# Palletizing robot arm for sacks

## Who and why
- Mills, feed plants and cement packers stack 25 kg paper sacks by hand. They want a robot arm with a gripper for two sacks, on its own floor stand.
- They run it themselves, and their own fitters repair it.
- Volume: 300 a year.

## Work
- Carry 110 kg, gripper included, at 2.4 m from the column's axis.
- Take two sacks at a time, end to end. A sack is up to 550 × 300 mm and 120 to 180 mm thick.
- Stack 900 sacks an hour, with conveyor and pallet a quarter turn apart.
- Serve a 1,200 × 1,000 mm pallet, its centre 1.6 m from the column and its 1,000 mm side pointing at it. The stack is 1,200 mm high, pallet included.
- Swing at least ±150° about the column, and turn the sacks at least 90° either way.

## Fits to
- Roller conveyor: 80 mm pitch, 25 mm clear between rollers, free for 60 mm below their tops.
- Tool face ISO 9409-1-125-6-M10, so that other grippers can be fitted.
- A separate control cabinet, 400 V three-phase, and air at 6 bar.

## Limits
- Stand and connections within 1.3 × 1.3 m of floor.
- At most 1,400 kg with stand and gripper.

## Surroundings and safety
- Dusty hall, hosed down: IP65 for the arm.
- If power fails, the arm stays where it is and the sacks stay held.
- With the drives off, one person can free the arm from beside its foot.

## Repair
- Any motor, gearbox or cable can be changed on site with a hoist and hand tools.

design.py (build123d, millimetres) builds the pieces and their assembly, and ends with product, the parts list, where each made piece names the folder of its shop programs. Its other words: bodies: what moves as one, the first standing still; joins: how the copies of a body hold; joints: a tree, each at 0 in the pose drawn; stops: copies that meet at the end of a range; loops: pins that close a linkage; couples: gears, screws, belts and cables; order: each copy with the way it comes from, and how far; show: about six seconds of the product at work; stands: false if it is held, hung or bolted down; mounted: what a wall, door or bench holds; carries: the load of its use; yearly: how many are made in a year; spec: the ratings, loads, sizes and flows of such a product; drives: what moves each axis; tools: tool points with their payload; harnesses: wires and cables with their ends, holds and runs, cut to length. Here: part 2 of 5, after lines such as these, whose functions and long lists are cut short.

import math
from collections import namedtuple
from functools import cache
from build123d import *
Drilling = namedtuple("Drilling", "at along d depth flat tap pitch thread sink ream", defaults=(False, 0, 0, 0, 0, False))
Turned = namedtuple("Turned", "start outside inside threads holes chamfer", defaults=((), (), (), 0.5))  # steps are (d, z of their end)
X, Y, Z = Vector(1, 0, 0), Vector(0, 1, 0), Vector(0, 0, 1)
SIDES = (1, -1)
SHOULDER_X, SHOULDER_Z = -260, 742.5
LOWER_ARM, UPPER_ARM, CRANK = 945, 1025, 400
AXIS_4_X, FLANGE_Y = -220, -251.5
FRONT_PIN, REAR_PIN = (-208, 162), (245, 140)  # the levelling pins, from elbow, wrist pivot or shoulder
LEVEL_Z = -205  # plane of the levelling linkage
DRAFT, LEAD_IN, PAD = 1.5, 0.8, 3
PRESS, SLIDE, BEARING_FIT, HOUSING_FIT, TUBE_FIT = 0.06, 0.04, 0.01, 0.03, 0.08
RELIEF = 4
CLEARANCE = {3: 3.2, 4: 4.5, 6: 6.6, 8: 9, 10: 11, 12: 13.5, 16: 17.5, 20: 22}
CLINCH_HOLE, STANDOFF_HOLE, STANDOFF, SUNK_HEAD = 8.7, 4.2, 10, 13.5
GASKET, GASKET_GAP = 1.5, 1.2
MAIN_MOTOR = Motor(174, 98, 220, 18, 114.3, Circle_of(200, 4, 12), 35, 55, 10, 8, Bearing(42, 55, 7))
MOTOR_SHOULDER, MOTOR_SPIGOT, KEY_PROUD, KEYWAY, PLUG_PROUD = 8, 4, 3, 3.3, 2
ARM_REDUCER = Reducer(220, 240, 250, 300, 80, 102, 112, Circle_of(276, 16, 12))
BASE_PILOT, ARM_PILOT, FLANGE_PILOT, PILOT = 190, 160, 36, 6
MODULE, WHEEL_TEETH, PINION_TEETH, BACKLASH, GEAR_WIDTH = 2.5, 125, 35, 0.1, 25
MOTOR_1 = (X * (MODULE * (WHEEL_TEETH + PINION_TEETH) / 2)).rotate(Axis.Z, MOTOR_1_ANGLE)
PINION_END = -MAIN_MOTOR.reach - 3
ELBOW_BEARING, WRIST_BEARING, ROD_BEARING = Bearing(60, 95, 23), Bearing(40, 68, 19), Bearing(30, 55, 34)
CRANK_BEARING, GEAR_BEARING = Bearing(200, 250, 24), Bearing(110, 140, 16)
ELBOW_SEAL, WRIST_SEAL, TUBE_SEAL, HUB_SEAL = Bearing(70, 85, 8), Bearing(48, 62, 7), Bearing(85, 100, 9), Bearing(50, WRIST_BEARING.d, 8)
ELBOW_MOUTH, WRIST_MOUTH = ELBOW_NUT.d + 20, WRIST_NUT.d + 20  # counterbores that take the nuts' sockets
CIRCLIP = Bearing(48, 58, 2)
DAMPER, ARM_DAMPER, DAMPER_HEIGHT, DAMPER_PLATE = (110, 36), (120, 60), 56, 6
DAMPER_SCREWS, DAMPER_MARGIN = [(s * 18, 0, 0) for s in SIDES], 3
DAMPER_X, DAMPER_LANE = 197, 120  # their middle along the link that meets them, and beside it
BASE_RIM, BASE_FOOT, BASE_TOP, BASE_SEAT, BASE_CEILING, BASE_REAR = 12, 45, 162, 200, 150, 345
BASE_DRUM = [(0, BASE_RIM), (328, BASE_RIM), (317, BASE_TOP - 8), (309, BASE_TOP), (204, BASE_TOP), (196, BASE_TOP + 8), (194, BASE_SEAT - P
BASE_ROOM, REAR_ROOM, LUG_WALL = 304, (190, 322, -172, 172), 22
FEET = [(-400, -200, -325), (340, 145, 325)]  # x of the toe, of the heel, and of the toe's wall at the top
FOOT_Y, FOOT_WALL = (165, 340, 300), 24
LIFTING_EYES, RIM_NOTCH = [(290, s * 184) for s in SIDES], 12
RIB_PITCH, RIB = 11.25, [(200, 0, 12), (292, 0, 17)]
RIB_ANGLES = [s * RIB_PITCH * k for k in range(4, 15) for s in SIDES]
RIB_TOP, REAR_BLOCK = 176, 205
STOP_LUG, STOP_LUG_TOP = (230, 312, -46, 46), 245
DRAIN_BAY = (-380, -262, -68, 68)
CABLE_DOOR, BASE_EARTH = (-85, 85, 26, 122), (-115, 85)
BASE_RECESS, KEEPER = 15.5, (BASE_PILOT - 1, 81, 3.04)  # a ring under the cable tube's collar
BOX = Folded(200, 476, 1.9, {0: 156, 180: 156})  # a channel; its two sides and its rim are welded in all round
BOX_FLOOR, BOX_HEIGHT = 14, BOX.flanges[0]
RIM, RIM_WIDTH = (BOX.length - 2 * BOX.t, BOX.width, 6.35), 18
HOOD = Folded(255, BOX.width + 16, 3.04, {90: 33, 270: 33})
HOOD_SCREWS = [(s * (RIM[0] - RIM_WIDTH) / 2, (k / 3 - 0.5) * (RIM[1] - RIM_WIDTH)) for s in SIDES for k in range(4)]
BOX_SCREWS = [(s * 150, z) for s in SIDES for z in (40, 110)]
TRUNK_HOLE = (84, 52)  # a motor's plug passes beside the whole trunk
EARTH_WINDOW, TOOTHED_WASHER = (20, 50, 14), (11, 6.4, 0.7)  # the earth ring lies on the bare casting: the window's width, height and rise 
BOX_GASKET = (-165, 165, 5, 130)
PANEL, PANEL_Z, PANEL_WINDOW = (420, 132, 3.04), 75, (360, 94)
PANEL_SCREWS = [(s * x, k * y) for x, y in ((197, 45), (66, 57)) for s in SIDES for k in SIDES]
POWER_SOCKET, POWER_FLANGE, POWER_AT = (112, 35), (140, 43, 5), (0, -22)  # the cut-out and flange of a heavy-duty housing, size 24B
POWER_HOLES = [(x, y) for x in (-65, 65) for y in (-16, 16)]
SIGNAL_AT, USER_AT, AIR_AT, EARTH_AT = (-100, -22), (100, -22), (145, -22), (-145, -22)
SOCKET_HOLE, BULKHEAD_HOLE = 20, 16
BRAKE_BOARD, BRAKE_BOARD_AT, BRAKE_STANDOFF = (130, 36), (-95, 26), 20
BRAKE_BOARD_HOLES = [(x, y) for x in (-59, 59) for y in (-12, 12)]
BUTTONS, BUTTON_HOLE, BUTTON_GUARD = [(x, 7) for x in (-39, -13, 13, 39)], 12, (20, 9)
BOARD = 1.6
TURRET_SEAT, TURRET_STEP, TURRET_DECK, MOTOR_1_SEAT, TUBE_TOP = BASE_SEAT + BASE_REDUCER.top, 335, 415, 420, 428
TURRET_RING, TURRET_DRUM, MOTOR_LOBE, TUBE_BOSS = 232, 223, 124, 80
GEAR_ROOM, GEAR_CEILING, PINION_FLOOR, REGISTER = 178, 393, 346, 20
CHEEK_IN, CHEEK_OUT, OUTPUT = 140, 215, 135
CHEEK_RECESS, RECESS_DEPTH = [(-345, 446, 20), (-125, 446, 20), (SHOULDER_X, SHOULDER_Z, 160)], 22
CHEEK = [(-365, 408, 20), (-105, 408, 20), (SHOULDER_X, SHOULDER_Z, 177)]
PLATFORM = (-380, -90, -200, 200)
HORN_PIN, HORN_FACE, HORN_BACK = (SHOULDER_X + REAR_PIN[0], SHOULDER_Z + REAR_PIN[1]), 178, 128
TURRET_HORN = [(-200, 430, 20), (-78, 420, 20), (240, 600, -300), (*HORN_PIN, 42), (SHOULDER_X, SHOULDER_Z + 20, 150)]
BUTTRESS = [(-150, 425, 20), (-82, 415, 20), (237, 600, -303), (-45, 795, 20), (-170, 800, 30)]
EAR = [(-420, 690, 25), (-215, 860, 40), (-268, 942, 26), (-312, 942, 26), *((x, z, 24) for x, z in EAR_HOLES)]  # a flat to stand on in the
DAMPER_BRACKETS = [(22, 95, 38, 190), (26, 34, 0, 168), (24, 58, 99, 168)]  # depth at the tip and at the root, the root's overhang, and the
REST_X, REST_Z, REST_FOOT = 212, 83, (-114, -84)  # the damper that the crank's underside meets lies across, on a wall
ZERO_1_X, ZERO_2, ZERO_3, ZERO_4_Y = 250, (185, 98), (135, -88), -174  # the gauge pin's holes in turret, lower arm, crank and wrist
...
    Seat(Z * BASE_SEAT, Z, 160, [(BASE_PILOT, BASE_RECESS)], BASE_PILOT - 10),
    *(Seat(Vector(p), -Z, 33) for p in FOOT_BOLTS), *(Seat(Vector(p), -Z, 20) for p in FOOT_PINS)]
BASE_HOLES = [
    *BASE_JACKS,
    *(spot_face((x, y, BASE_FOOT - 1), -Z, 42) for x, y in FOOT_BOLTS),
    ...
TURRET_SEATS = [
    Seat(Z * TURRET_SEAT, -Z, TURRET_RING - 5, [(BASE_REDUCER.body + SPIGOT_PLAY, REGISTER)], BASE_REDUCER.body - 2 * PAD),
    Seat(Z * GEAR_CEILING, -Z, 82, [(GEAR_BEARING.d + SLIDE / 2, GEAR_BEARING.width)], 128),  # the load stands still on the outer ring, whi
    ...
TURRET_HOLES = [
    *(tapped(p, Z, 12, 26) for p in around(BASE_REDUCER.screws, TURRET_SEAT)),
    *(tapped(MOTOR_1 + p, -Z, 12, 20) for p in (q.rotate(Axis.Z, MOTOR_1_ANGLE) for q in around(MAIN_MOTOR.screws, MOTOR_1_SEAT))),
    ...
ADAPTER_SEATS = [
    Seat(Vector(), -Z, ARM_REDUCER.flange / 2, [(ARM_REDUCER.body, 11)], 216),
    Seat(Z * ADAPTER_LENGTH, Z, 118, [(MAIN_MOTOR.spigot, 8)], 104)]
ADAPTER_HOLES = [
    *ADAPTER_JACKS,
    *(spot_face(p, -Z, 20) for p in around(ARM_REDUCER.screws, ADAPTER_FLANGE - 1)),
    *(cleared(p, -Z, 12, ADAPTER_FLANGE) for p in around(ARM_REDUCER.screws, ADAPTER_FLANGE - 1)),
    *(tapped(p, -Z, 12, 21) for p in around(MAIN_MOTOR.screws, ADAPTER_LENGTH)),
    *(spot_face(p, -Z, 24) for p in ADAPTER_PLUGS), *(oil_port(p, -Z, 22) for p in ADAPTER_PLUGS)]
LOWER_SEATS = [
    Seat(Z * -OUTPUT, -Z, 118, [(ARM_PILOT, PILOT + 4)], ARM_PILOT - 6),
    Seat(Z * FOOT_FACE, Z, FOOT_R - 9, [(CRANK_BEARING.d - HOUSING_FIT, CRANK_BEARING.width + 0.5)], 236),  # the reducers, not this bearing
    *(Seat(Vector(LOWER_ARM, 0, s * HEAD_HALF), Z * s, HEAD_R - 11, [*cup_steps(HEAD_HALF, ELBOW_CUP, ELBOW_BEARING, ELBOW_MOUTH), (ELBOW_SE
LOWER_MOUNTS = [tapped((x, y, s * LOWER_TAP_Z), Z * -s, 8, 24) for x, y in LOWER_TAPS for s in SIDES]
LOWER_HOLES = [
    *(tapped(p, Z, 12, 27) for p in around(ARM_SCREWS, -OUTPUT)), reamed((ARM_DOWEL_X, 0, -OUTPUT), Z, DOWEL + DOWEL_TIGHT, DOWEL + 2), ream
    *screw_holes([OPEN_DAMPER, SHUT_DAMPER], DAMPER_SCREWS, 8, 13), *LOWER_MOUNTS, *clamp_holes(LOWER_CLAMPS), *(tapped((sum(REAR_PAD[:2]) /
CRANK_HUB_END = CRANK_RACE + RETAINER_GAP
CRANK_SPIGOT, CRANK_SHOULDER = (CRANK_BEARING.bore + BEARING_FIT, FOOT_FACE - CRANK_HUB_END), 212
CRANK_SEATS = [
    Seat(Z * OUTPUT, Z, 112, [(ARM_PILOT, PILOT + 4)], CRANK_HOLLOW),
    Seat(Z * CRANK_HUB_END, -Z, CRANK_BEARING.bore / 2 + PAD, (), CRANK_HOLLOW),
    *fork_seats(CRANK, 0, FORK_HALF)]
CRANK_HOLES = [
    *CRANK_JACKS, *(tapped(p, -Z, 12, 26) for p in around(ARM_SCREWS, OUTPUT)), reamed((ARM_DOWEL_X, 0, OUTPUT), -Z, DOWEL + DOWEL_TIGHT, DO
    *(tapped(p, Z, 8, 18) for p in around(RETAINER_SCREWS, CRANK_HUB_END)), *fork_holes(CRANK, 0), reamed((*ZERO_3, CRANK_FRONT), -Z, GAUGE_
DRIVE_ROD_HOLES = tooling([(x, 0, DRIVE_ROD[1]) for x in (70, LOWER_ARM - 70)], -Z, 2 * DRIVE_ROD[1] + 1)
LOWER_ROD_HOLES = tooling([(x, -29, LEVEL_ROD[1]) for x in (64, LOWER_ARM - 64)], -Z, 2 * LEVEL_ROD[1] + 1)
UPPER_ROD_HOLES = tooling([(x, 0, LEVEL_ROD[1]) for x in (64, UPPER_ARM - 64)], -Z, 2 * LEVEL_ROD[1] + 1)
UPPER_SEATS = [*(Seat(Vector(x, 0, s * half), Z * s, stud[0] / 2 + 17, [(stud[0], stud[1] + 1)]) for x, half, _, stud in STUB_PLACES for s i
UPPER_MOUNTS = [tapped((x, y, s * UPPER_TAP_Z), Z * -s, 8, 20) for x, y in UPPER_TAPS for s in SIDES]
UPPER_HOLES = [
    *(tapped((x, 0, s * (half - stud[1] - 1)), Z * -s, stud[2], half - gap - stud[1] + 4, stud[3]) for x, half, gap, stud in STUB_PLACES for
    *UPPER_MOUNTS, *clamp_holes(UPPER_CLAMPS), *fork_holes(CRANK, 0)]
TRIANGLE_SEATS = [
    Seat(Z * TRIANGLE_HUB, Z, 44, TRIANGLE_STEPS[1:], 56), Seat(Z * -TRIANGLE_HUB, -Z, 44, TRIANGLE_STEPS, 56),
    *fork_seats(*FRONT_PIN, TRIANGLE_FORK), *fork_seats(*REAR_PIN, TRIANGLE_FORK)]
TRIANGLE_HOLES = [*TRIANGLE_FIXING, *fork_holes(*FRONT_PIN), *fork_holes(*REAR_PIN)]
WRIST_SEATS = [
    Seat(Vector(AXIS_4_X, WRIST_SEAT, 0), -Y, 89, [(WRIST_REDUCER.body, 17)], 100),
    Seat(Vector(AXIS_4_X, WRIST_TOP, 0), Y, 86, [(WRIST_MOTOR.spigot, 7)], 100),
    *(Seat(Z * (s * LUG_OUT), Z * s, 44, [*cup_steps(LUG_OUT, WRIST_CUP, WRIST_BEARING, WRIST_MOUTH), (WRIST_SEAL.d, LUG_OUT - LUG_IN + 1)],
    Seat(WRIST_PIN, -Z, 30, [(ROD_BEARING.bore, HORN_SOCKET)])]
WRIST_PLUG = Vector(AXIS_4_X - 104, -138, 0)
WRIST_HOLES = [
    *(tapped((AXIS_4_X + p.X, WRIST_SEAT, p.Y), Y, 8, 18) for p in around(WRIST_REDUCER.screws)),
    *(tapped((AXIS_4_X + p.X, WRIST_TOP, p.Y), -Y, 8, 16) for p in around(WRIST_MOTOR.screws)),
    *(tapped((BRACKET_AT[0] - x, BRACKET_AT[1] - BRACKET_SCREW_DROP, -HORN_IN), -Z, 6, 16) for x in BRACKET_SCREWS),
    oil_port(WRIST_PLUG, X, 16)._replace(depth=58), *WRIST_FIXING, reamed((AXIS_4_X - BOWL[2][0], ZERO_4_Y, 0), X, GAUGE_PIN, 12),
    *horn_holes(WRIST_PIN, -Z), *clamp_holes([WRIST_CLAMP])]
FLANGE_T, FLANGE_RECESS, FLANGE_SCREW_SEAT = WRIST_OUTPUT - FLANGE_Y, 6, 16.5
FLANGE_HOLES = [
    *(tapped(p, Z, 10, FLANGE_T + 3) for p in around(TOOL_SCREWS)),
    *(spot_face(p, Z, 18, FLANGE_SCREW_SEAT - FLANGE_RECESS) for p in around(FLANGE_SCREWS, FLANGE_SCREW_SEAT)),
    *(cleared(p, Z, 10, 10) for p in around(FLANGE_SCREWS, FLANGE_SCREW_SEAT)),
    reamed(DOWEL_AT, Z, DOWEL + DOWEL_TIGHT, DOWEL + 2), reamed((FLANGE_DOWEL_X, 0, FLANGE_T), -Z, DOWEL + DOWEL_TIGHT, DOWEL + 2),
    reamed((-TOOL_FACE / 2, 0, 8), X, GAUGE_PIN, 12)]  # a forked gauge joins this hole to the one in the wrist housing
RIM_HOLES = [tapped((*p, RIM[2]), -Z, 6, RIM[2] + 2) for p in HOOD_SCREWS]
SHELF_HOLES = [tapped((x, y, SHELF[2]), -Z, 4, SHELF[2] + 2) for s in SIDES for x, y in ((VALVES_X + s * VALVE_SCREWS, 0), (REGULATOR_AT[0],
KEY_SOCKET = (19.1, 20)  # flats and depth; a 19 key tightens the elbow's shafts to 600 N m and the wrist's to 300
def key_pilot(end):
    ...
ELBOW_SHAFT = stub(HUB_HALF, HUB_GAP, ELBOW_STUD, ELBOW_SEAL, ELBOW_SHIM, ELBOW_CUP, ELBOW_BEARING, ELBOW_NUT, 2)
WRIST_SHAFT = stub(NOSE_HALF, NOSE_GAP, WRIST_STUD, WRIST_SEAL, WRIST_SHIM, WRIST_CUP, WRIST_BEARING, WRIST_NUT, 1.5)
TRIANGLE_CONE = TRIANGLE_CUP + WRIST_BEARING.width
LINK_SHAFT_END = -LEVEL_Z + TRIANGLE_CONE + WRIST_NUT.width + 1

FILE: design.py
LINK_SHAFT = ELBOW_SHAFT._replace(  # the triangle's cones slide on, and the nut clamps them
    outside=[*ELBOW_SHAFT.outside, (HUB_SEAL.bore, -LEVEL_Z - TRIANGLE_CONE), (WRIST_BEARING.bore - BEARING_FIT, LINK_SHAFT_END)],
    threads=[*ELBOW_SHAFT.threads, (WRIST_BEARING.bore, 1.5, LINK_SHAFT_END, -LEVEL_Z + TRIANGLE_CONE - 2)], holes=[key_pilot(LINK_SHAFT_END)])
RACE = ROD_BEARING.width / 2
PIN_D, PIN_JOURNAL = ROD_BEARING.bore - SLIDE / 2, (ROD_BEARING.bore + BEARING_FIT, RACE - 1)
# A fork's screw clamps the bearing between pin and sleeve, and only the sleeve is fixed to the fork; the pin's outer hole takes a puller.
FORK_PIN = Turned(-TRIANGLE_FORK, [(PIN_BODY - SLIDE / 2, -RACE), PIN_JOURNAL, (PIN_D, 42)], holes=[tapped(Z * 42, -Z, 10, 22), tapped(Z * -TRIANGLE_FORK, Z, 12, 18)])
FORK_SLEEVE = Turned(RACE, [(PIN_BODY - SLIDE / 2, PIN_SEAT), (PIN_HEAD, TRIANGLE_FORK)], [(ROD_BEARING.bore, 44), (CLEARANCE[10], TRIANGLE_FORK)])
SLEEVE_HOLES = [cleared(p, -Z, 6, TRIANGLE_FORK - PIN_SEAT + 1) for p in around(SLEEVE_SCREWS, TRIANGLE_FORK)]
HORN_GAP = -LEVEL_Z - HORN_FACE
HORN_PIN_END = HORN_GAP + HORN_SOCKET - 2
HORN_STUD = Turned(-RACE - 5, [(PIN_BODY, -RACE), PIN_JOURNAL, (PIN_D, HORN_PIN_END)], holes=[tapped(Z * HORN_PIN_END, -Z, 10, 22)])
HORN_SPACER = Turned(RACE, [(PIN_BODY, HORN_GAP)], [(ROD_BEARING.bore + 0.1, HORN_GAP)])
ELBOW_CAP = Turned(-8, [(ELBOW_MOUTH + PRESS, 0), (112, 6), (76, 16)], [(92, 2), (68, 12)], chamfer=1)
SEAL_RING_SEAT = 3
SEAL_RING = Turned(-12, [(ELBOW_MOUTH + PRESS, 0), (112, 5.5)], [(88, -5.5), (HUB_SEAL.d, SEAL_RING_SEAT), (56, 5.5)], chamfer=1)
PIVOT_CAP = Turned(-7, [(WRIST_MOUTH + PRESS, 0), (86, 4)], [(71, 1)], chamfer=1)
EYE_CAP = Turned(-4.5, [(ROD_BEARING.d + PRESS, 0), (80, 5)], [(48, 1)], holes=[Drilling(Z * 5, -Z, 5, 0.5)], chamfer=1)
TUBE_END, TUBE_BORE = TUBE_TOP + 3, 76.2
CABLE_TUBE = Turned(BASE_SEAT - PILOT - 6, [(88, BASE_SEAT - PILOT), (TUBE_SEAL.bore + TUBE_FIT, BASE_SEAT + 30), (TUBE_SEAL.bore - SLIDE, TUBE_END)], [(TUBE_BORE, TUBE_END)], chamfer=1)
TUBE_LINER = Turned(-60, [(TUBE_BORE + 0.1, 0), (88, 8)], [(62, 8)], chamfer=2.5)
STOP_PIN = Turned(-STOP_PIN_FREE, [(STOP_PIN_D - SLIDE, STOP_SOCKET)], holes=[tapped(Z * STOP_SOCKET, -Z, 10, 20)], chamfer=1.5)
PINION = Turned(PINION_END, [(MODULE * (PINION_TEETH + 2), PINION_END + GEAR_WIDTH), (56, -MOTOR_SHOULDER)], [(MAIN_MOTOR.shaft, -MOTOR_SHOULDER)])
PINION_WASHER = Turned(PINION_END - 4, [(44, PINION_END)], [(CLEARANCE[8], PINION_END)])
TOOL_FLANGE = Turned(0, [(TOOL_FACE, 16), (TOOL_FACE - 12, FLANGE_T)], [(TOOL_PILOT, FLANGE_RECESS), (FLANGE_PILOT, FLANGE_T)], chamfer=LEAD_IN)
CENTRING_RING = Turned(-9, [(TOP_PLATE_BORE - SLIDE, 0), (TOOL_PILOT - SLIDE, FLANGE_RECESS - 0.2)], [(56, FLANGE_RECESS - 0.2)])
FINGER_SHAFT = Turned(-SHAFT_LENGTH / 2, [(SHAFT_D, SHAFT_LENGTH / 2)], chamfer=1)


# ---- Shapes that the pieces are built from
def outline(circles, inset=0.0, z=0.0):
    """The closed line of arcs and tangents round a row of circles."""
    circles = [(Vector(x, y, z), r - inset) for x, y, r in circles]
    if len(circles) == 1:
        return Wire.make_circle(circles[0][1], Plane(circles[0][0]))
    pairs = list(zip(circles, circles[1:] + circles[:1]))
    ways = [math.atan2((b - a).Y, (b - a).X) + math.asin((r - s) / (b - a).length) for (a, r), (b, s) in pairs]
    edges = []
    for k, ((a, r), (b, s)) in enumerate(pairs):
        sweep = (ways[k] - ways[k - 1]) % math.copysign(math.tau, r)
        out = [Vector(math.sin(t), -math.cos(t)) for t in (ways[k - 1], ways[k - 1] + sweep / 2, ways[k])]
        edges += [Edge.make_three_point_arc(*(a + n * r for n in out)), Edge.make_line(a + out[2] * r, b + out[2] * s)]
    return Wire(edges)


def oblong(x0, x1, y0, y1, r):
    (x0, x1), (y0, y1) = sorted((x0, x1)), sorted((y0, y1))
    return [(x0 + r, y0 + r, r), (x1 - r, y0 + r, r), (x1 - r, y1 - r, r), (x0 + r, y1 - r, r)]


def centred(size, r, at=(0, 0)):
    return oblong(at[0] - size[0] / 2, at[0] + size[0] / 2, at[1] - size[1] / 2, at[1] + size[1] / 2, r)


def slab(circles, z0, z1, edge=0, on=Plane.XY, draft=DRAFT, parting=0):
    """An outline from z0 to z1, drafted away from the parting, with rounded edges."""
    z0, z1 = sorted((z0, z1))
    widest = min(max(parting, z0), z1) if draft else z0
    solid = Solid.make_loft([outline(circles, abs(z - widest) * math.tan(math.radians(draft)), z) for z in sorted({z0, widest, z1})], ruled=True)
    if edge:
        ends = solid.edges().group_by(Axis.Z)
        solid = solid.fillet(edge, [*ends[0], *ends[-1]])
    return on.location * solid


def prism(circles, z0, z1, on=Plane.XY):
    return on.location * Solid.extrude(Face(outline(circles, z=z0)), Z * (z1 - z0))


def spun(points, at=(0, 0, 0), along=Z):
    """A profile of (radius, height) turned about an axis."""
    section = Face(Wire.make_polygon([(r, 0, z) for r, z in points]))
    return Plane(at, z_dir=along).location * Solid.revolve(section, 360, Axis.Z)


def ring(d, z0, z1, bore=0, at=(0, 0, 0), along=Z):
    return spun([(bore / 2, z0), (d / 2, z0), (d / 2, z1), (bore / 2, z1)], at, along)


def row_at(rows, x):
    """A row between the given ones, on curves that never overshoot them."""
    rates = [[(v - u) / (b[0] - a[0]) for u, v in zip(a, b)] for a, b in zip(rows, rows[1:])]
    slopes = [rates[0], *([2 * p * q / (p + q) if p * q > 0 else 0 for p, q in zip(a, b)] for a, b in zip(rates, rates[1:])), rates[-1]]
    k = max(i for i in range(len(rates)) if rows[i][0] <= x)
    h = rows[k + 1][0] - rows[k][0]
    t = (x - rows[k][0]) / h
    return [(1 + 2 * t) * (1 - t) ** 2 * a + t * (1 - t) ** 2 * h * p + t * t * (3 - 2 * t) * b + t * t * (t - 1) * h * q for a, b, p, q in zip(rows[k], rows[k + 1], slopes[k], slopes[k + 1])]


def limb(rows, crest, corner, wall=0, span=None, step=50):
    """An arm lofted through rounded sections whose edges rise to a crest at the parting; with a wall, the room inside it."""
    start, end = span or (rows[0][0], rows[-1][0])
    count, sections = round((end - start) / step), []
    for k in range(count + 1):
        x, y0, y1, *halves = row_at(rows, start + (end - start) * k / count)
        low, high, z = y0 + wall + corner, y1 - wall - corner, halves[bool(wall)] - corner
        lean = z * math.tan(math.radians(crest))
        corners = [(low + lean, -z), (high - lean, -z), (high, 0), (high - lean, z), (low + lean, z), (low, 0)]
        sections.append(Plane.YZ.location * outline([(*c, corner) for c in corners], z=x))
    return Solid.make_loft(sections)


def contour(start, steps, chamfer, inward=False):
    """The (radius, z) line of a stepped shaft or bore: outer corners are chamfered, a tight fit has a lead-in, a drilled hole is plain."""
    way, points = -1 if inward else 1, []
    for k, (d, end) in enumerate(steps):
        for j, z, on in ((k - 1, start, 1), (k + 1, end, -1)):
            c = 0 if inward and d < 20 else min(chamfer, way * (d - steps[j][0]) / 4) if 0 <= j < len(steps) else chamfer
            points += [(d / 2 - way * c, z), (d / 2, z + on * c)][::on] if c > 0.2 else [(d / 2, z + on * (c > 0))]
        start = end
    return points


def bore_line(piece):
    """The inside of a turned piece from end to end; where it is solid, the axis."""
    end = piece.outside[-1][1]
    if not piece.inside:
        return [(0, piece.start), (0, end)]
    line, (d, floor) = contour(piece.start, piece.inside, piece.chamfer, True), piece.inside[-1]
    return line if floor == end else [*line[:-2], (d / 2, floor), (0, floor), (0, end)]


def gear_face(teeth):
    """Involute teeth of 20 degrees, one of them on the x axis."""
    pitch, pressure = MODULE * teeth / 2, math.radians(20)
    base, root, tip = pitch * math.cos(pressure), pitch - 1.25 * MODULE, pitch + MODULE

    def point(tooth, side, r):
        roll = math.acos(min(base / r, 1))
        half = (math.pi * MODULE / 2 - BACKLASH) / (2 * pitch) + math.tan(pressure) - pressure - math.tan(roll) + roll
        return Vector(r, 0).rotate(Axis.Z, 360 * tooth / teeth + side * math.degrees(half))

    edges = []
    for k in range(teeth):
        edges += [Edge.make_three_point_arc(*(point(k, -1, r) for r in (root, pitch, tip))), Edge.make_line(point(k, -1, tip), point(k, 1, tip)),
                  Edge.make_three_point_arc(*(point(k, 1, r) for r in (tip, pitch, root))), Edge.make_line(point(k, 1, root), point(k + 1, -1, root))]
    return Face(Wire(edges))


# ---- Features, each added to the part that is being built
def cut(*solids):
    add(list(solids), mode=Mode.SUBTRACT)


def drill(holes):
    """Drilled holes end in the drill's point; threads stand at their major diameter."""
    for d in dict.fromkeys(h.d for h in holes):
        tools = []
        for h in (h for h in holes if h.d == d):
            mouth = [(0, 0), (h.tap / 2, 0), (h.tap / 2, h.thread), (d / 2, h.thread)] if h.tap else [(0, -1), (h.sink / 2 + 1, -1), (d / 2, (h.sink - d) / 2)] if h.sink else [(0, 0), (d / 2, 0)]
            tools.append(spun([*mouth, (d / 2, h.depth), (0, h.depth + (0 if h.flat else 0.3 * d))], h.at, h.along))
        cut(*tools)


def pads(seats, stock, height=12):
    """The raised faces that are machined."""
    for s in seats:
        add(slab([(0, 0, s.pad)], -height, stock, on=Plane(s.at, z_dir=s.out), parting=-height))


def bosses(holes):
    add([slab([(0, 0, TAP_BOSS)], -12, 0, 1.5, Plane(h.at, z_dir=-h.along), 5, -12) for h in holes])


def bore(seats):
    """Stepped bores with a lead-in."""
    for s in (s for s in seats if s.steps):
        points, top = [(0, 0), (s.steps[0][0] / 2 + LEAD_IN, 0)], LEAD_IN
        for d, depth in s.steps:
            points, top = [*points, (d / 2, -top), (d / 2, -depth)], depth
        cut(spun([*points, (0, -top)], s.at, s.out))


def turn(piece):
    """A turned body with its thread reliefs and centre holes."""
    add(spun([*contour(piece.start, piece.outside, piece.chamfer), *bore_line(piece)[::-1]]))
    for d, pitch, tip, end in piece.threads:
        cut(ring(d + 1, end, end + math.copysign(RELIEF, end - tip), d - 1.5 * pitch))
    drill(piece.holes)


def fold(sheet):
    """A sheet on z = 0 with flanges bent up square; the inner radius is one and a half thicknesses."""
    t, r = sheet.t, 2.5 * sheet.t
    half = {a: (sheet.width if a % 180 else sheet.length) / 2 for a in (0, 90, 180, 270)}
    flat = {a: half[a] - r * (a in sheet.flanges) for a in half}
    add(Solid.make_box(flat[0] + flat[180], flat[90] + flat[270], t, Plane((-flat[180], -flat[270], 0))))
    for a, height in sheet.flanges.items():
        left, right = (flat[b % 360] - t * (b % 360 in sheet.flanges) for b in (a + 90, a - 90))
        with BuildSketch(Plane(Rot(0, 0, a) * Plane.XZ.offset(-left).location), mode=Mode.PRIVATE) as flange:
            with Locations((flat[a], r)):
                Circle(r)
                Circle(r - t, mode=Mode.SUBTRACT)
                Rectangle(r, r, align=(Align.MIN, Align.MAX), mode=Mode.INTERSECT)
            with Locations((half[a], r)):
                Rectangle(t, height - r, align=(Align.MAX, Align.MIN))
        extrude(flange.sketch, amount=left + right, dir=(-Y).rotate(Axis.Z, a))


def pierce(places, d, t):
    cut(*(ring(d, 0, t, at=p) for p in places))


def cored(seat, z0, z1, parting=0):
    """The round core that leaves a seat's hole in the casting."""
    widest = min(max(parting, min(z0, z1)), max(z0, z1))
    return slab([(seat.at.X, seat.at.Y, seat.cored / 2 + abs(seat.at.Z - widest) * math.tan(math.radians(DRAFT)))], z0, z1, parting=parting)


# ---- Castings: the skin (with stock on the faces that are machined), the hollows, and the finished piece
@cache
def base_skin(stock=0):
    inner, outer, top = FOOT_Y
    with BuildPart() as skin:
        for toe, heel, crown in FEET:
            for s in SIDES:
                way = math.copysign(1, toe)
                sole = oblong(toe, heel, s * inner, s * outer, 26)
                add(Solid.make_loft([outline(sole, z=BASE_RIM), outline(sole, 1.5, BASE_FOOT + 4), outline(oblong(crown, heel + way * 6, s * (inner + 6), s * top, 20), z=BASE_TOP - 3)], ruled=True))
                cut(slab(oblong(toe + way * 80, heel + way * FOOT_WALL, s * (inner + FOOT_WALL), s * (outer + 80), 30), BASE_FOOT, BASE_TOP + 30, 8, parting=BASE_SEAT))
        add(spun(BASE_DRUM))
        add(slab(oblong(180, BASE_REAR + 40, -REAR_BLOCK, REAR_BLOCK, 24), -10, RIB_TOP - 3, 8) & Solid.make_box(BASE_REAR, 600, 300, Plane((0, -300, BASE_RIM))))
        add([Rot(0, 0, a) * slab(RIB, BASE_TOP - 12, RIB_TOP, 4, draft=3) for a in RIB_ANGLES])
        add(slab(oblong(*STOP_LUG, 14), BASE_TOP - 10, STOP_LUG_TOP, 5))
        cut(slab(oblong(*DRAIN_BAY, 28), BASE_FOOT + 10, BASE_SEAT, 12, draft=5, parting=BASE_SEAT))
        pads(BASE_SEATS[1:], stock, 16)
    return skin.part


@cache
def base_hollow(stock=0):
    with BuildPart() as room:
        add(slab([(0, 0, BASE_ROOM)], -50, BASE_CEILING, 14, draft=3, parting=BASE_RIM))
        add(slab(oblong(*REAR_ROOM, 24), -40, BASE_CEILING + 4, 10, parting=BASE_RIM))
        add(slab([(x, y, r - LUG_WALL) for x, y, r in oblong(*STOP_LUG, 34)], BASE_CEILING, STOP_LUG_TOP - 30, 6))
        cut(slab(oblong(DRAIN_BAY[0], DRAIN_BAY[1] + 16, DRAIN_BAY[2] - 16, DRAIN_BAY[3] + 16, 40), BASE_FOOT - 6, BASE_SEAT, 20, draft=5, parting=BASE_SEAT))
        cut(ring(2 * BASE_SEATS[0].pad, BASE_CEILING - PAD - stock, BASE_SEAT))
        add(cored(BASE_SEATS[1], 100, BASE_SEAT + 40))
        add(prism(oblong(*CABLE_DOOR, 20), 250, BASE_REAR + 20, Plane.YZ))
        add(ring(RIM_NOTCH, -FOOT_Y[1], FOOT_Y[1], at=Z * BASE_RIM, along=Y))
    return room.part


def make_base():
    with BuildPart() as base:
        add(base_skin())
        cut(base_hollow())
        bore(BASE_SEATS)
        drill(BASE_HOLES)
    return base.part


def seat_block(corners, z0, z1):
    """The iron behind a damper: a polygon in a link's plane, with rounded edges."""
    block = Solid.extrude(Face(Wire.make_polygon([Vector(p.X, p.Y, z0) for p in corners])), Z * (z1 - z0))
    return block.fillet(2, block.edges())


@cache
def cheek_stops():
    """Three brackets on the cheeks and a wall on the deck carry the turret's dampers."""
    *seats, rest = (SHOULDER.inverse() * seat for seat in TURRET_DAMPERS)
    long, wide = (v / 2 + DAMPER_MARGIN for v in DAMPER)
    blocks = []
    for seat, (tip, root, overhang, face) in zip(seats, DAMPER_BRACKETS):
        s = math.copysign(1, seat.position.Z)
        corners = [(seat * Pos(x, 0, -depth)).position for x, depth in ((-long, 0), (long, 0), (long, tip), (-long - overhang, root))]
        blocks.append(seat_block(corners, s * (DAMPER_LANE - DAMPER[1] / 2), s * face))
    corners = [*((rest * Pos(Y * (s * wide))).position for s in SIDES), *(Vector(x - SHOULDER_X, TURRET_DECK - 5 - SHOULDER_Z) for x in REST_FOOT)]
    return [SHOULDER * block for block in (*blocks, seat_block(corners, REST_Z - DAMPER[0] / 2, CHEEK_IN + 28))]


@cache
def turret_skin(stock=0):
    side = Plane.XZ
    with BuildPart() as skin:
        add(slab([(0, 0, TURRET_RING)], TURRET_SEAT + PAD, TURRET_STEP + 6, 4, parting=TURRET_STEP))
        add(slab([(0, 0, TURRET_DRUM), (MOTOR_1.X, MOTOR_1.Y, MOTOR_LOBE)], TURRET_STEP - 9, TURRET_DECK, 5, parting=TURRET_STEP))
        add(slab([(0, 0, TUBE_BOSS)], TURRET_DECK - 2, TUBE_TOP - PAD))
        add(slab(oblong(*PLATFORM, 20), TURRET_DECK - 24, TURRET_DECK + 6, 5))
        add(slab(oblong(*STOP_BLOCK, 18), STOP_PIN_Z + 1, TURRET_DECK - 10, 6, parting=TURRET_DECK))
        cut(*(slab(oblong(*STOP_POCKET, 8), s * (STOP_BLOCK[3] - STOP_POCKET_DEPTH), s * (STOP_BLOCK[3] + 8), 0, Plane.XZ, parting=s * CHEEK_IN) for s in SIDES))
        add(slab(centred(STOP_BOSS, 14, (STOP_PIN_X, 0)), TURRET_DECK, STOP_BOSS_TOP, 5))
        add(slab([(TURRET_DRUM - 12, 0, 30), (ZERO_1_X, 0, 14)], TURRET_SEAT + PAD + 1, TURRET_STEP + 5, 3, parting=TURRET_STEP))
        for s in SIDES:
            add(slab(CHEEK, s * CHEEK_IN, s * (CHEEK_OUT - PAD), 10, side))
            add(slab(EAR, s * (CHEEK_IN + 2), s * (CHEEK_IN + 22), 4, side))
        add(slab(TURRET_HORN, -CHEEK_IN - 4, -HORN_FACE + 6, 6, side))
        add(slab(BUTTRESS, -CHEEK_IN - 14, -CHEEK_OUT + 10, 12, side))
        add(slab([(*HORN_PIN, EYE_R)], -HORN_BACK, -HORN_FACE + PAD, 6, side))
        bay, face = centred(BAY_SIZE, 14, BOARD_BAY), BAY_FACE + stock
        add(side.location * Solid.make_loft([outline(bay, inset, z) for inset, z in ((0, CHEEK_IN + 14), (0, face - 2), (2, face))], ruled=True))  # chamfered for the fitters' hands
        add([slab(centred(TRUNK_POST, 8, (TRUNK_CLAMP_X, 0)), TURRET_DECK - 5, TRUNK_CLAMP_Z), *cheek_stops()])
        add([slab(centred((clamp.width + 4, clamp.length + 4), 4, tuple(at.position)), TURRET_DECK, at.position.Z) for at, clamp in CLAMP_POSTS])
        pads([s for s in TURRET_SEATS if s is not TURRET_SEATS[1]], stock, 18)
    return skin.part

@cache
def gear_room(stock=0):
    """The oil room over reducer 1, with the ways for the cable tube and the pinion."""
    with BuildPart() as room:
        add(slab([(0, 0, GEAR_ROOM + 2)], TURRET_SEAT - 60, GEAR_CEILING + PAD, 10, parting=TURRET_STEP))
        add(slab([(0, 0, GEAR_ROOM - 4), (MOTOR_1.X, MOTOR_1.Y, MOTOR_LOBE - 20)], PINION_FLOOR, GEAR_CEILING - 5, 10, parting=TURRET_STEP))
        cut(ring(2 * TURRET_SEATS[1].pad, GEAR_CEILING - stock, TURRET_DECK))
        cut(*(ring(30, -MOTOR_1_SEAT + GEAR_CEILING - 4, 0, at=h.at) for h in TURRET_HOLES if h.at.Z == MOTOR_1_SEAT))
        add(cored(TURRET_SEATS[0], TURRET_SEAT - 62, TURRET_SEAT + REGISTER + 1, TURRET_STEP))
        add(cored(TURRET_SEATS[1], GEAR_CEILING - 2 * PAD, GEAR_CEILING + GEAR_BEARING.width + 2))
        add(cored(TURRET_SEATS[2], TURRET_STEP, TUBE_TOP + 35))
        add(cored(TURRET_SEATS[3], PINION_FLOOR + 15, MOTOR_1_SEAT + 35))
    return room.part


@cache
def cheek_hollow(s):
    """Reducer bore, cable window and pocket of the left (1) or right (-1) cheek."""
    r = ARM_REDUCER.body / 2
    with BuildPart() as room:
        add(spun([(0, CHEEK_IN - 1), (r + 3, CHEEK_IN - 1), (r + 3, CHEEK_OUT - 24), (r - 4, CHEEK_OUT - 24), (r - 4, CHEEK_OUT + 10), (0, CHEEK_OUT + 10)], (SHOULDER_X, 0, SHOULDER_Z), Y * -s))
        add(prism(oblong(*(LEFT_WINDOW if s > 0 else RIGHT_WINDOW), 24), s * (CHEEK_IN - 1), s * CHEEK_OUT, Plane.XZ))
        add(slab(CHEEK_RECESS, s * (CHEEK_IN - 8), s * (CHEEK_IN + RECESS_DEPTH), 6, Plane.XZ))
        if s > 0:
            add(prism([(*BOARD_BAY, BAY_HOLE / 2)], CHEEK_IN, BAY_FACE, Plane.XZ))
            add(prism(centred([v - 2 * BAY_WALL for v in BAY_SIZE], 12, BOARD_BAY), BAY_FLOOR, BAY_FACE + 10, Plane.XZ))
        else:
            add(slab(oblong(*RIGHT_POCKET, 28), -CHEEK_IN + 12, -CHEEK_OUT + 25, 8, Plane.XZ))
        cut(*cheek_stops(), ring(26, CHEEK_IN, CHEEK_OUT, at=(SHOULDER_X + ZERO_3[0], 0, SHOULDER_Z + ZERO_3[1]), along=-Y))
    return room.part


def make_turret():
    with BuildPart() as turret:
        add(turret_skin())
        cut(gear_room(), cheek_hollow(1), cheek_hollow(-1))
        bore(TURRET_SEATS)
        drill(TURRET_HOLES)
    return turret.part


@cache
def adapter_skin(stock=0):
    with BuildPart() as skin:
        add(slab([(0, 0, ARM_REDUCER.flange / 2)], -stock, ADAPTER_FLANGE))
        add(slab([(0, 0, ADAPTER_BOSS[0])], 10, ADAPTER_BOSS[1], 4))
        fillet(skin.edges().filter_by_position(Axis.Z, ADAPTER_FLANGE - 0.1, ADAPTER_FLANGE + 0.1), 2)
        add(slab(centred([MAIN_MOTOR.square + 2] * 2, 22), ADAPTER_BOSS[1] - 6, ADAPTER_LENGTH + stock))
    return skin.part


def adapter_hollow():
    wide, narrow = (s.cored / 2 for s in ADAPTER_SEATS)
    return spun([(0, -35), (wide - 1, -35), (wide + 1, 0), (wide, 36), (72, 40), (68, 74), (narrow + 1, 82), (narrow - 1, ADAPTER_LENGTH + 30), (0, ADAPTER_LENGTH + 30)])


def make_motor_adapter():
    with BuildPart() as adapter:
        add(adapter_skin())
        cut(adapter_hollow())
        bore(ADAPTER_SEATS)
        drill(ADAPTER_HOLES)
    return adapter.part


@cache
def lower_arm_skin(stock=0):
    with BuildPart() as skin:
        add(limb(LOWER_ROWS, LOWER_CREST, 14))
        add(slab([(0, 0, FOOT_R)], -FOOT_HALF + PAD, FOOT_FACE - PAD, 5))
        add(slab([(0, 0, FOOT_R - 14)], -FOOT_GAP - 10, -OUTPUT + PAD, 6))
        add(slab([(LOWER_ARM, 0, HEAD_R)], -HEAD_HALF + PAD, HEAD_HALF - PAD, 6))
        long, wide = (v / 2 + DAMPER_MARGIN for v in ARM_DAMPER)
        add(seat_block([(SHUT_DAMPER * Pos(0, y, z)).position for y, z in ((-wide, 0), (wide, 0), (wide, -10), (-wide, -38))], -long, long))
        cut(slab(CRANK_RELIEF, CRANK_RELIEF_Z, OUTPUT, 8, parting=OUTPUT))
        cut(slab(FOOT_RECESS, FOOT_FACE - 2, OUTPUT, 5, parting=OUTPUT))
        add(slab(oblong(*ARM_STOP, 10), -88, -OUTPUT + 1, 3) - slab(oblong(*ARM_STOP_POCKET, 14), -FOOT_HALF, -OUTPUT - 10, 5, parting=-OUTPUT - 10))
        add(slab(oblong(*REAR_PAD, 8), -REAR_PAD_HALF, REAR_PAD_HALF, 4))
        bosses(LOWER_MOUNTS)
        pads(LOWER_SEATS, stock)
    return skin.part


def lower_arm_openings():
    """Where the hollow comes out of the lower arm; these are also the prints of its core."""
    return [slab(oblong(*FOOT_ARCH, 40), -FOOT_GAP, FOOT_GAP, 28), slab(HEAD_SCOOP, -HEAD_GAP, HEAD_GAP, 14), slab(oblong(*HEAD_NOTCH, NOTCH_CORNER + 6), 1 - HEAD_GAP, HEAD_GAP - 1, NOTCH_CORNER),
            slab(oblong(*FOOT_NOTCH, 30), 1 - FOOT_GAP, FOOT_GAP - 1, 24), slab([(x, y, r + 3) for x, y, r in LOWER_WINDOW], -160, 160),
            cored(LOWER_SEATS[0], -20, -OUTPUT - 35), cored(LOWER_SEATS[1], 20, FOOT_FACE + 35), cored(LOWER_SEATS[2], -HEAD_HALF - 35, HEAD_HALF + 35)]


def clamp_pads(places, depth):
    return [prism(centred((CLAMP_LENGTH + 10, 56), 8, (x, 0)), -y, depth - y, Plane.XZ) for x, y in places]


@cache
def lower_arm_hollow():
    with BuildPart() as room:
        add(limb(LOWER_ROWS, LOWER_CREST, 10, LOWER_WALL, (90, 860)))
        cut(*clamp_pads(LOWER_CLAMPS, 50))
        width, height, floor = OPEN_RIB
        cut(slab(centred((2 * HEAD_HALF, width), 12), -floor, height - floor, 8, Plane(OPEN_DAMPER), parting=height))
        add(slab(centred([v + DAMPER_ROOM for v in DAMPER], 10), 0, DAMPER_HEIGHT, 4, Plane(OPEN_DAMPER), parting=DAMPER_HEIGHT))
        for opening in lower_arm_openings():
            add(opening)
    return room.part


def make_lower_arm():
    with BuildPart() as arm:
        add(lower_arm_skin())
        cut(lower_arm_hollow())
        bore(LOWER_SEATS)
        drill(LOWER_HOLES)
    return arm.part


@cache
def crank_skin(stock=0):
    with BuildPart() as skin:
        add(Rot(90, 0, 0) * limb(CRANK_ROWS, 2, 8, step=20))
        add(slab(CRANK_WEB, CRANK_BACK, CRANK_FRONT, 3, parting=CRANK_PARTING))
        add(slab([(x, y, r - 1) for x, y, r in CRANK_RIB], CRANK_RIB_Z, CRANK_PARTING, 5, draft=0))
        add(slab([(CRANK, 0, FORK_R)], -FORK_HALF + PAD, FORK_HALF - PAD, 6))
        add(slab([(0, 0, CRANK_SPIGOT[0] / 2 + stock)], CRANK_HUB_END - stock, CRANK_BACK + 5, draft=DRAFT if stock else 0, parting=OUTPUT))
        add(ring(CRANK_SHOULDER, FOOT_FACE - stock, CRANK_BACK + 5))
        pads([CRANK_SEATS[0], *CRANK_SEATS[2:]], stock)
    return skin.part


def crank_hollows():
    """The fork's slot, the two pockets and the hub's hole."""
    return [slab(CRANK_SLOT, -FORK_GAP, FORK_GAP, 5), slab(CRANK_ROOM, -5, 60, 12, Plane.XZ, parting=60), slab(RIB_ROOM, CRANK_RIB_Z - 2, CRANK_BACK - 3, 8),
            cored(CRANK_SEATS[0], CRANK_HUB_END - 30, OUTPUT + 30, CRANK_PARTING)]


def make_crank():
    with BuildPart() as crank:
        add(crank_skin())
        cut(*crank_hollows())
        bore(CRANK_SEATS)
        drill(CRANK_HOLES)
    return crank.part


@cache
def upper_arm_skin(stock=0):
    with BuildPart() as skin:
        add(limb(UPPER_ROWS, UPPER_CREST, 16, step=40))
        add(slab(HUB, -HUB_HALF + 10, HUB_HALF - 10, 7))
        add(slab([(-UPPER_ARM, 0, NOSE_R)], -NOSE_HALF + PAD, NOSE_HALF - PAD, 6))
        add(slab([(CRANK, 0, FORK_R)], -FORK_HALF + PAD, FORK_HALF - PAD, 6))
        add(slab(TAIL_PAD, -TAIL_PAD_Z, TAIL_PAD_Z, 2))
        bosses(UPPER_MOUNTS)
        pads(UPPER_SEATS, stock, 14)
    return skin.part


def upper_arm_openings():
    """Where the hollow comes out of the upper arm; these are also the prints of its cores."""
    return [slab(oblong(*HUB_SLOT, 25), -HUB_GAP, HUB_GAP, 12), slab(NOSE_SLOT, -NOSE_GAP, NOSE_GAP, 12), slab(oblong(*TOP_WINDOW, 34), -35, 35, 26),
            *(slab([(x, y, r + 2) for x, y, r in window], -100, 100) for window in UPPER_WINDOWS), slab(TAIL_SLOT, -FORK_GAP, FORK_GAP, 5)]


@cache
def upper_arm_hollow():
    with BuildPart() as room:
        add(limb(UPPER_ROWS, UPPER_CREST, 9, UPPER_WALL, (-970, 290), 40))
        cut(ring(96, -HUB_HALF, HUB_HALF), *clamp_pads(UPPER_CLAMPS, 30), prism(oblong(*TAIL_FLOOR, 10), -HUB_HALF, HUB_HALF))
        for opening in upper_arm_openings():
            add(opening)
    return room.part


def make_upper_arm():
    with BuildPart() as arm:
        add(upper_arm_skin())
        cut(upper_arm_hollow())
        bore(UPPER_SEATS)
        drill(UPPER_HOLES)
    return arm.part


@cache
def rod_skin(length, section, dogleg=0, stock=0):
    """A shank that flares into two eyes; a dogleg takes it round the shoulder drive. The levelling rods are fluted on both sides."""
    w, t = section
    if dogleg:
        knees = [(x, DOGLEG_R - dogleg) for x in (DOGLEG_AT, length - DOGLEG_AT)]
        shank = [(0, 0, w + 8), *((*k, DOGLEG_R + w) for k in knees), (length, 0, w + 8), *((*k, w - DOGLEG_R) for k in knees[::-1])]
        drop = FLUTE_START * math.tan(math.asin(DOGLEG_R / math.hypot(*knees[0])) - math.atan2(DOGLEG_R - dogleg, DOGLEG_AT))
        flute = [(FLUTE_START, -drop, FLUTE[0]), *((*k, DOGLEG_R + FLUTE[0]) for k in knees), (length - FLUTE_START, -drop, FLUTE[0]), *((*k, FLUTE[0] - DOGLEG_R) for k in knees[::-1])]
    else:
        necks = [(x, w + 150, -150) for x in (110, length - 110)]
        shank = [(0, 0, EYE_R - 6), *((x, -y, r) for x, y, r in necks), (length, 0, EYE_R - 6), *necks[::-1]]
        flute = [(x, 0, FLUTE[0]) for x in (FLUTE_START, length - FLUTE_START)]
    with BuildPart() as skin:
        add(slab(shank, -t, t, t - 6, draft=3))
        if section == LEVEL_ROD:
            cut(*(slab(flute, s * (t - FLUTE[1]), s * (t + 4), 2.5, draft=10, parting=s * EYE_HALF) for s in SIDES))
        add([slab([(x, 0, EYE_R)], -EYE_HALF + 2, EYE_HALF - 2, 4) for x in (0, length)])
        pads(eye_seats(length), stock)
    return skin.part


def rod(length, section, dogleg=0, holes=()):
    with BuildPart() as link:
        add(rod_skin(length, section, dogleg))
        bore(eye_seats(length))
        cut(*(ring(CIRCLIP.d, -RACE - CIRCLIP.width - 0.15, -RACE, at=(x, 0, 0)) for x in (0, length)))  # groove of DIN 472
        drill(holes)
    return link.part


def make_drive_rod():
    return rod(LOWER_ARM, DRIVE_ROD, holes=DRIVE_ROD_HOLES)


def make_lower_rod():
    return rod(LOWER_ARM, LEVEL_ROD, DOGLEG, LOWER_ROD_HOLES)


def make_upper_rod():
    return rod(UPPER_ARM, LEVEL_ROD, holes=UPPER_ROD_HOLES)


@cache
def triangle_skin(stock=0):
    with BuildPart() as skin:
        add(slab(TRIANGLE, -TRIANGLE_HALF, TRIANGLE_HALF, 8))
        add(slab([(0, 0, 50)], -TRIANGLE_HUB + PAD, TRIANGLE_HUB - PAD, 4))
        add([slab([(*pin, EYE_R)], -TRIANGLE_FORK + PAD, TRIANGLE_FORK - PAD, 5) for pin in (FRONT_PIN, REAR_PIN)])
        pads(TRIANGLE_SEATS, stock)
    return skin.part


def triangle_openings():
    return [*(slab(slot, -FORK_GAP, FORK_GAP, 5) for slot in TRIANGLE_SLOTS), cored(TRIANGLE_SEATS[0], -80, 80), slab([(x, y, r + 3) for x, y, r in TRIANGLE_WINDOW], -70, 70)]


def triangle_hollows():
    *others, window = triangle_openings()
    return [*others, window + slab(TRIANGLE_ROOM, -TRIANGLE_GAP, TRIANGLE_GAP, 10)]


def make_triangle():
    with BuildPart() as triangle:
        add(triangle_skin())
        cut(*triangle_hollows())
        bore(TRIANGLE_SEATS)
        drill(TRIANGLE_HOLES)
    return triangle.part


@cache
def wrist_skin(stock=0):
    with BuildPart() as skin:
        add(spun(BOWL, (AXIS_4_X, 0, 0), Y))
        add([slab(WRIST_LUG, s * LUG_IN, s * (LUG_OUT - PAD), 7) for s in SIDES])
        add(slab(WRIST_WEB, -LUG_IN - 12, LUG_IN + 12))
        add([*clamp_pads([WRIST_CLAMP], 10), ring(28, 0, 10, at=WRIST_PLUG, along=X)])
        add(slab(oblong(*HORN_FOOT, 12), -40, -HORN_IN - 15))
        add(slab(WRIST_HORN, -HORN_IN, -HORN_OUT, 7))
        add(slab(HORN_GUSSET, -GUSSET_IN, -GUSSET_OUT, 6))
        add(slab([(*FRONT_PIN, EYE_R)], -HORN_IN - 10, -HORN_FACE + PAD, 6))
        cut(ring(2 * WRIST_SEATS[1].pad + 12, WRIST_TOP - PAD + 0.5, WRIST_TOP + 25, at=(AXIS_4_X, 0, 0), along=Y))
        pads(WRIST_SEATS, stock)
    return skin.part


def wrist_hollows():
    return [ring(WRIST_SEATS[0].cored, WRIST_SEAT - 20, WRIST_TOP + 20, at=(AXIS_4_X, 0, 0), along=Y), cored(WRIST_SEATS[2], -LUG_OUT - 35, LUG_OUT + 35),
            slab([(*FRONT_PIN, 24)], 10 - HORN_IN, HORN_SCREW_SEAT - HORN_FACE + 2, 4)]


def make_wrist_housing():
    with BuildPart() as housing:
        add(wrist_skin())
        cut(*wrist_hollows())
        bore(WRIST_SEATS)
        drill(WRIST_HOLES)
    return housing.part


# ---- Turned pieces
def turned(piece, holes=()):
    with BuildPart() as part:
        turn(piece)
        drill(holes)
    return part.part


def keyed(shaft):
    """A stub shaft with a hexagon socket in its end."""
    end = shaft.outside[-1][1]
    with BuildPart() as part:
        turn(shaft)
        cut(hexagon(KEY_SOCKET[0], end - KEY_SOCKET[1], end))
    return part.part


def make_elbow_shaft():
    return keyed(ELBOW_SHAFT)


def make_link_shaft():
    return keyed(LINK_SHAFT)


def make_wrist_shaft():
    return keyed(WRIST_SHAFT)


def make_fork_pin():
    return turned(FORK_PIN)


def make_fork_sleeve():
    return turned(FORK_SLEEVE, SLEEVE_HOLES)


def make_horn_pin():
    return turned(HORN_STUD)


def make_horn_spacer():
    return turned(HORN_SPACER)


def make_elbow_cap():
    return turned(ELBOW_CAP)


def make_seal_ring():
    return turned(SEAL_RING)


def make_pivot_cap():
    return turned(PIVOT_CAP)


def make_eye_cap():
    return turned(EYE_CAP)


def make_cable_tube():
    return turned(CABLE_TUBE)


def make_tube_liner():
    return turned(TUBE_LINER)


def make_stop_pin():
    return turned(STOP_PIN)


def make_pinion_washer():
    return turned(PINION_WASHER)


def make_tool_flange():
    return turned(TOOL_FLANGE, FLANGE_HOLES)


def make_centring_ring():
    return turned(CENTRING_RING)


def make_finger_shaft():
    return turned(FINGER_SHAFT)


def keyway(motor, z0, z1):
    return Solid.make_box(motor.shaft / 2 + KEYWAY, motor.key, z1 - z0, Plane((0, -motor.key / 2, z0)))  # DIN 6885


def make_pinion():
    with BuildPart() as pinion:
        turn(PINION)
        cut(ring(100, PINION_END, PINION_END + GEAR_WIDTH) - Solid.extrude(Pos(Z * PINION_END) * gear_face(PINION_TEETH), Z * GEAR_WIDTH))
        cut(keyway(MAIN_MOTOR, PINION_END, 0))
    return pinion.part


# ---- Sheet and plate
BOX_AT = Vector(BASE_REAR + GASKET_GAP + BOX.length / 2, 0, BOX_FLOOR)
BOX_CLAMP_X = -BOX.length / 2 + 33
HOOD_X = (HOOD.length - BOX.length) / 2 + 1
TRUNK_ENTRY = Vector(-BOX.length / 2, 0, BOX.t + TRUNK_CLAMP[1])
EARTH_OUTLINE = centred(EARTH_WINDOW, 8, (BASE_EARTH[0], BASE_EARTH[1] - BOX_FLOOR + EARTH_WINDOW[2]))


def trunk_outline(more=0, z=TRUNK_ENTRY.Z):
    return centred([v + 2 * more for v in TRUNK_HOLE], 20 + more, (0, z))


def make_connector_box():
    with BuildPart() as box:
        fold(BOX)
        cut(*(prism(window, -BOX.length, 0, Plane.YZ) for window in (trunk_outline(), EARTH_OUTLINE)))
        cut(prism(centred(PANEL_WINDOW, 10, (0, PANEL_Z)), 0, BOX.length, Plane.YZ))
        cut(*(ring(CLEARANCE[8], 0, BOX.length, at=(0, y, z), along=-X) for y, z in BOX_SCREWS))
        cut(*(ring(CLINCH_HOLE, 0, BOX.length, at=(0, y, PANEL_Z + z), along=X) for y, z in PANEL_SCREWS))
        pierce([(BOX_CLAMP_X, s * TRUNK_CLAMP[2], 0) for s in SIDES], CLINCH_HOLE, BOX.t)
    return box.part


def make_box_side():
    with BuildPart() as side:
        with BuildSketch() as blank:
            Rectangle(BOX.length, BOX_HEIGHT, align=(Align.CENTER, Align.MIN))
            fillet(blank.vertices().group_by(Axis.Y)[0], 2.5 * BOX.t)
        extrude(amount=BOX.t)
    return side.part

def make_box_rim():
    with BuildPart() as rim:
        with BuildSketch():
            Rectangle(*RIM[:2])
            RectangleRounded(*(v - 2 * RIM_WIDTH for v in RIM[:2]), 8, mode=Mode.SUBTRACT)
        extrude(amount=RIM[2])
        drill(RIM_HOLES)
    return rim.part


def make_hood():
    with BuildPart() as hood:
        fold(HOOD)
        pierce([(x - HOOD_X, y) for x, y in HOOD_SCREWS], CLEARANCE[6], HOOD.t)
    return hood.part


BRAKE_POSTS, BUTTON_PLACES = ([Vector(BRAKE_BOARD_AT) + p for p in places] for places in (BRAKE_BOARD_HOLES, BUTTONS))
POWER_SCREWS = [Vector(POWER_AT) + p for p in POWER_HOLES]


def make_connector_plate():
    with BuildPart() as plate:
        with BuildSketch():
            RectangleRounded(*PANEL[:2], 6)
            with Locations(POWER_AT):
                RectangleRounded(*POWER_SOCKET, 3, mode=Mode.SUBTRACT)
            for places, d in (([SIGNAL_AT, USER_AT], SOCKET_HOLE), ([AIR_AT], BULKHEAD_HOLE), ([*PANEL_SCREWS, EARTH_AT], CLEARANCE[6]), (POWER_SCREWS, CLEARANCE[4]),
                              (BUTTON_PLACES, BUTTON_HOLE + 0.2), (BRAKE_POSTS, STANDOFF_HOLE)):
                with Locations(*places):
                    Circle(d / 2, mode=Mode.SUBTRACT)
        extrude(amount=PANEL[2])
    return plate.part


def holed_plate(size, r, *holes):
    """A flat plate with round corners, and groups of holes (places, diameter)."""
    with BuildPart() as plate:
        with BuildSketch():
            RectangleRounded(*size[:2], r)
            for places, d in holes:
                with Locations(*places):
                    Circle(d / 2, mode=Mode.SUBTRACT)
        extrude(amount=size[2])
    return plate.part


def flat_ring(size, screws=None):
    d, hole, t = size
    with BuildPart() as plate:
        with BuildSketch():
            Circle(d / 2)
            Circle(hole / 2, mode=Mode.SUBTRACT)
        extrude(amount=t)
        if screws:
            pierce(around(screws), CLEARANCE[screws.size], t)
    return plate.part


def make_tube_keeper():
    return flat_ring(KEEPER)


def make_bearing_retainer():
    return flat_ring(RETAINER, RETAINER_SCREWS)


def make_board_cover():
    return holed_plate(COVER, 10, (BAY_SCREWS, CLEARANCE[6]), (MEASURING_BOARD_HOLES, STANDOFF_HOLE))


def flat_gasket(size, r, window, screws):
    with BuildPart() as gasket:
        with BuildSketch():
            RectangleRounded(*size[:2], r)
            RectangleRounded(*window, 10, mode=Mode.SUBTRACT)
            with Locations(*screws):
                Circle(CLEARANCE[6] / 2, mode=Mode.SUBTRACT)
        extrude(amount=GASKET)
    return gasket.part


def make_cover_gasket():
    return flat_gasket(COVER, 10, [v - 2 * BAY_WALL for v in BAY_SIZE], BAY_SCREWS)


def make_hood_gasket():
    return flat_gasket(RIM, 3, [v - 2 * RIM_WIDTH for v in RIM[:2]], HOOD_SCREWS)


def make_panel_gasket():
    return flat_gasket(PANEL, 6, PANEL_WINDOW, PANEL_SCREWS)


def make_box_gasket():
    with BuildPart() as gasket:
        add(prism(oblong(*BOX_GASKET, 6), 0, GASKET))
        cut(*(prism(window, 0, GASKET) for window in (trunk_outline(4), EARTH_OUTLINE)))
        pierce(BOX_SCREWS, CLEARANCE[8], GASKET)
    return gasket.part


def make_measuring_board():
    return holed_plate((*MEASURING_BOARD, BOARD), 3, (MEASURING_BOARD_HOLES, CLEARANCE[3]), ([CELL_AT + p for p in CELL_PEGS], CELL_PEG))


def make_brake_board():
    return holed_plate((*BRAKE_BOARD, BOARD), 3, (BRAKE_BOARD_HOLES, CLEARANCE[3]))


def make_hose_post():
    with BuildPart() as post:
        fold(HOSE_POST)
        pierce(HOSE_POST_HOLES, CLEARANCE[6], HOSE_POST.t)
        cut(ring(CLEARANCE[HOSE_CLAMP.size], 0, HOSE_POST.length, at=Z * HOSE_CLAMP_Z, along=X))
    return post.part


def make_wrist_bracket():
    with BuildPart() as bracket:
        fold(BRACKET)
        pierce([WRIST_SOCKET], SOCKET_HOLE, BRACKET.t)
        pierce([WRIST_AIR], BULKHEAD_HOLE, BRACKET.t)
        pierce([Vector(WRIST_POST) + Vector(p).rotate(Axis.Z, -90) for p in HOSE_POST_HOLES], CLEARANCE[6], BRACKET.t)
        cut(prism(oblong(*BRACKET_NOTCH, 8), 0, BRACKET.t))
        cut(*(ring(CLEARANCE[6], 0, BRACKET.width, at=(x, 0, BRACKET_SCREW_DROP), along=Y) for x in BRACKET_SCREWS))
    return bracket.part


PRESSER_HOLES = [(0, s * PRESSER_SCREWS) for s in SIDES]


def make_press_plate():
    with BuildPart() as plate:
        fold(PRESS_PLATE)
        pierce(PRESSER_HOLES, CLEARANCE[6], PRESS_PLATE.t)
    return plate.part


def make_bridge():
    return holed_plate(BRIDGE, 5, (PRESSER_HOLES, CLEARANCE[6]))


def make_shelf():
    with BuildPart() as shelf:
        add([prism(shape, 0, SHELF[2]) for shape in (centred(SHELF, 5), oblong(*SHELF_TONGUE, 5))])
        cut(*(prism(window, 0, SHELF[2]) for window in (centred(SHELF_WINDOW, 8, (VALVES_X, 0)), oblong(*SHELF_CUTOUT, 8))))
        pierce([SHELF_CLAMP], CLEARANCE[6], SHELF[2])
        drill(SHELF_HOLES)
    return shelf.part
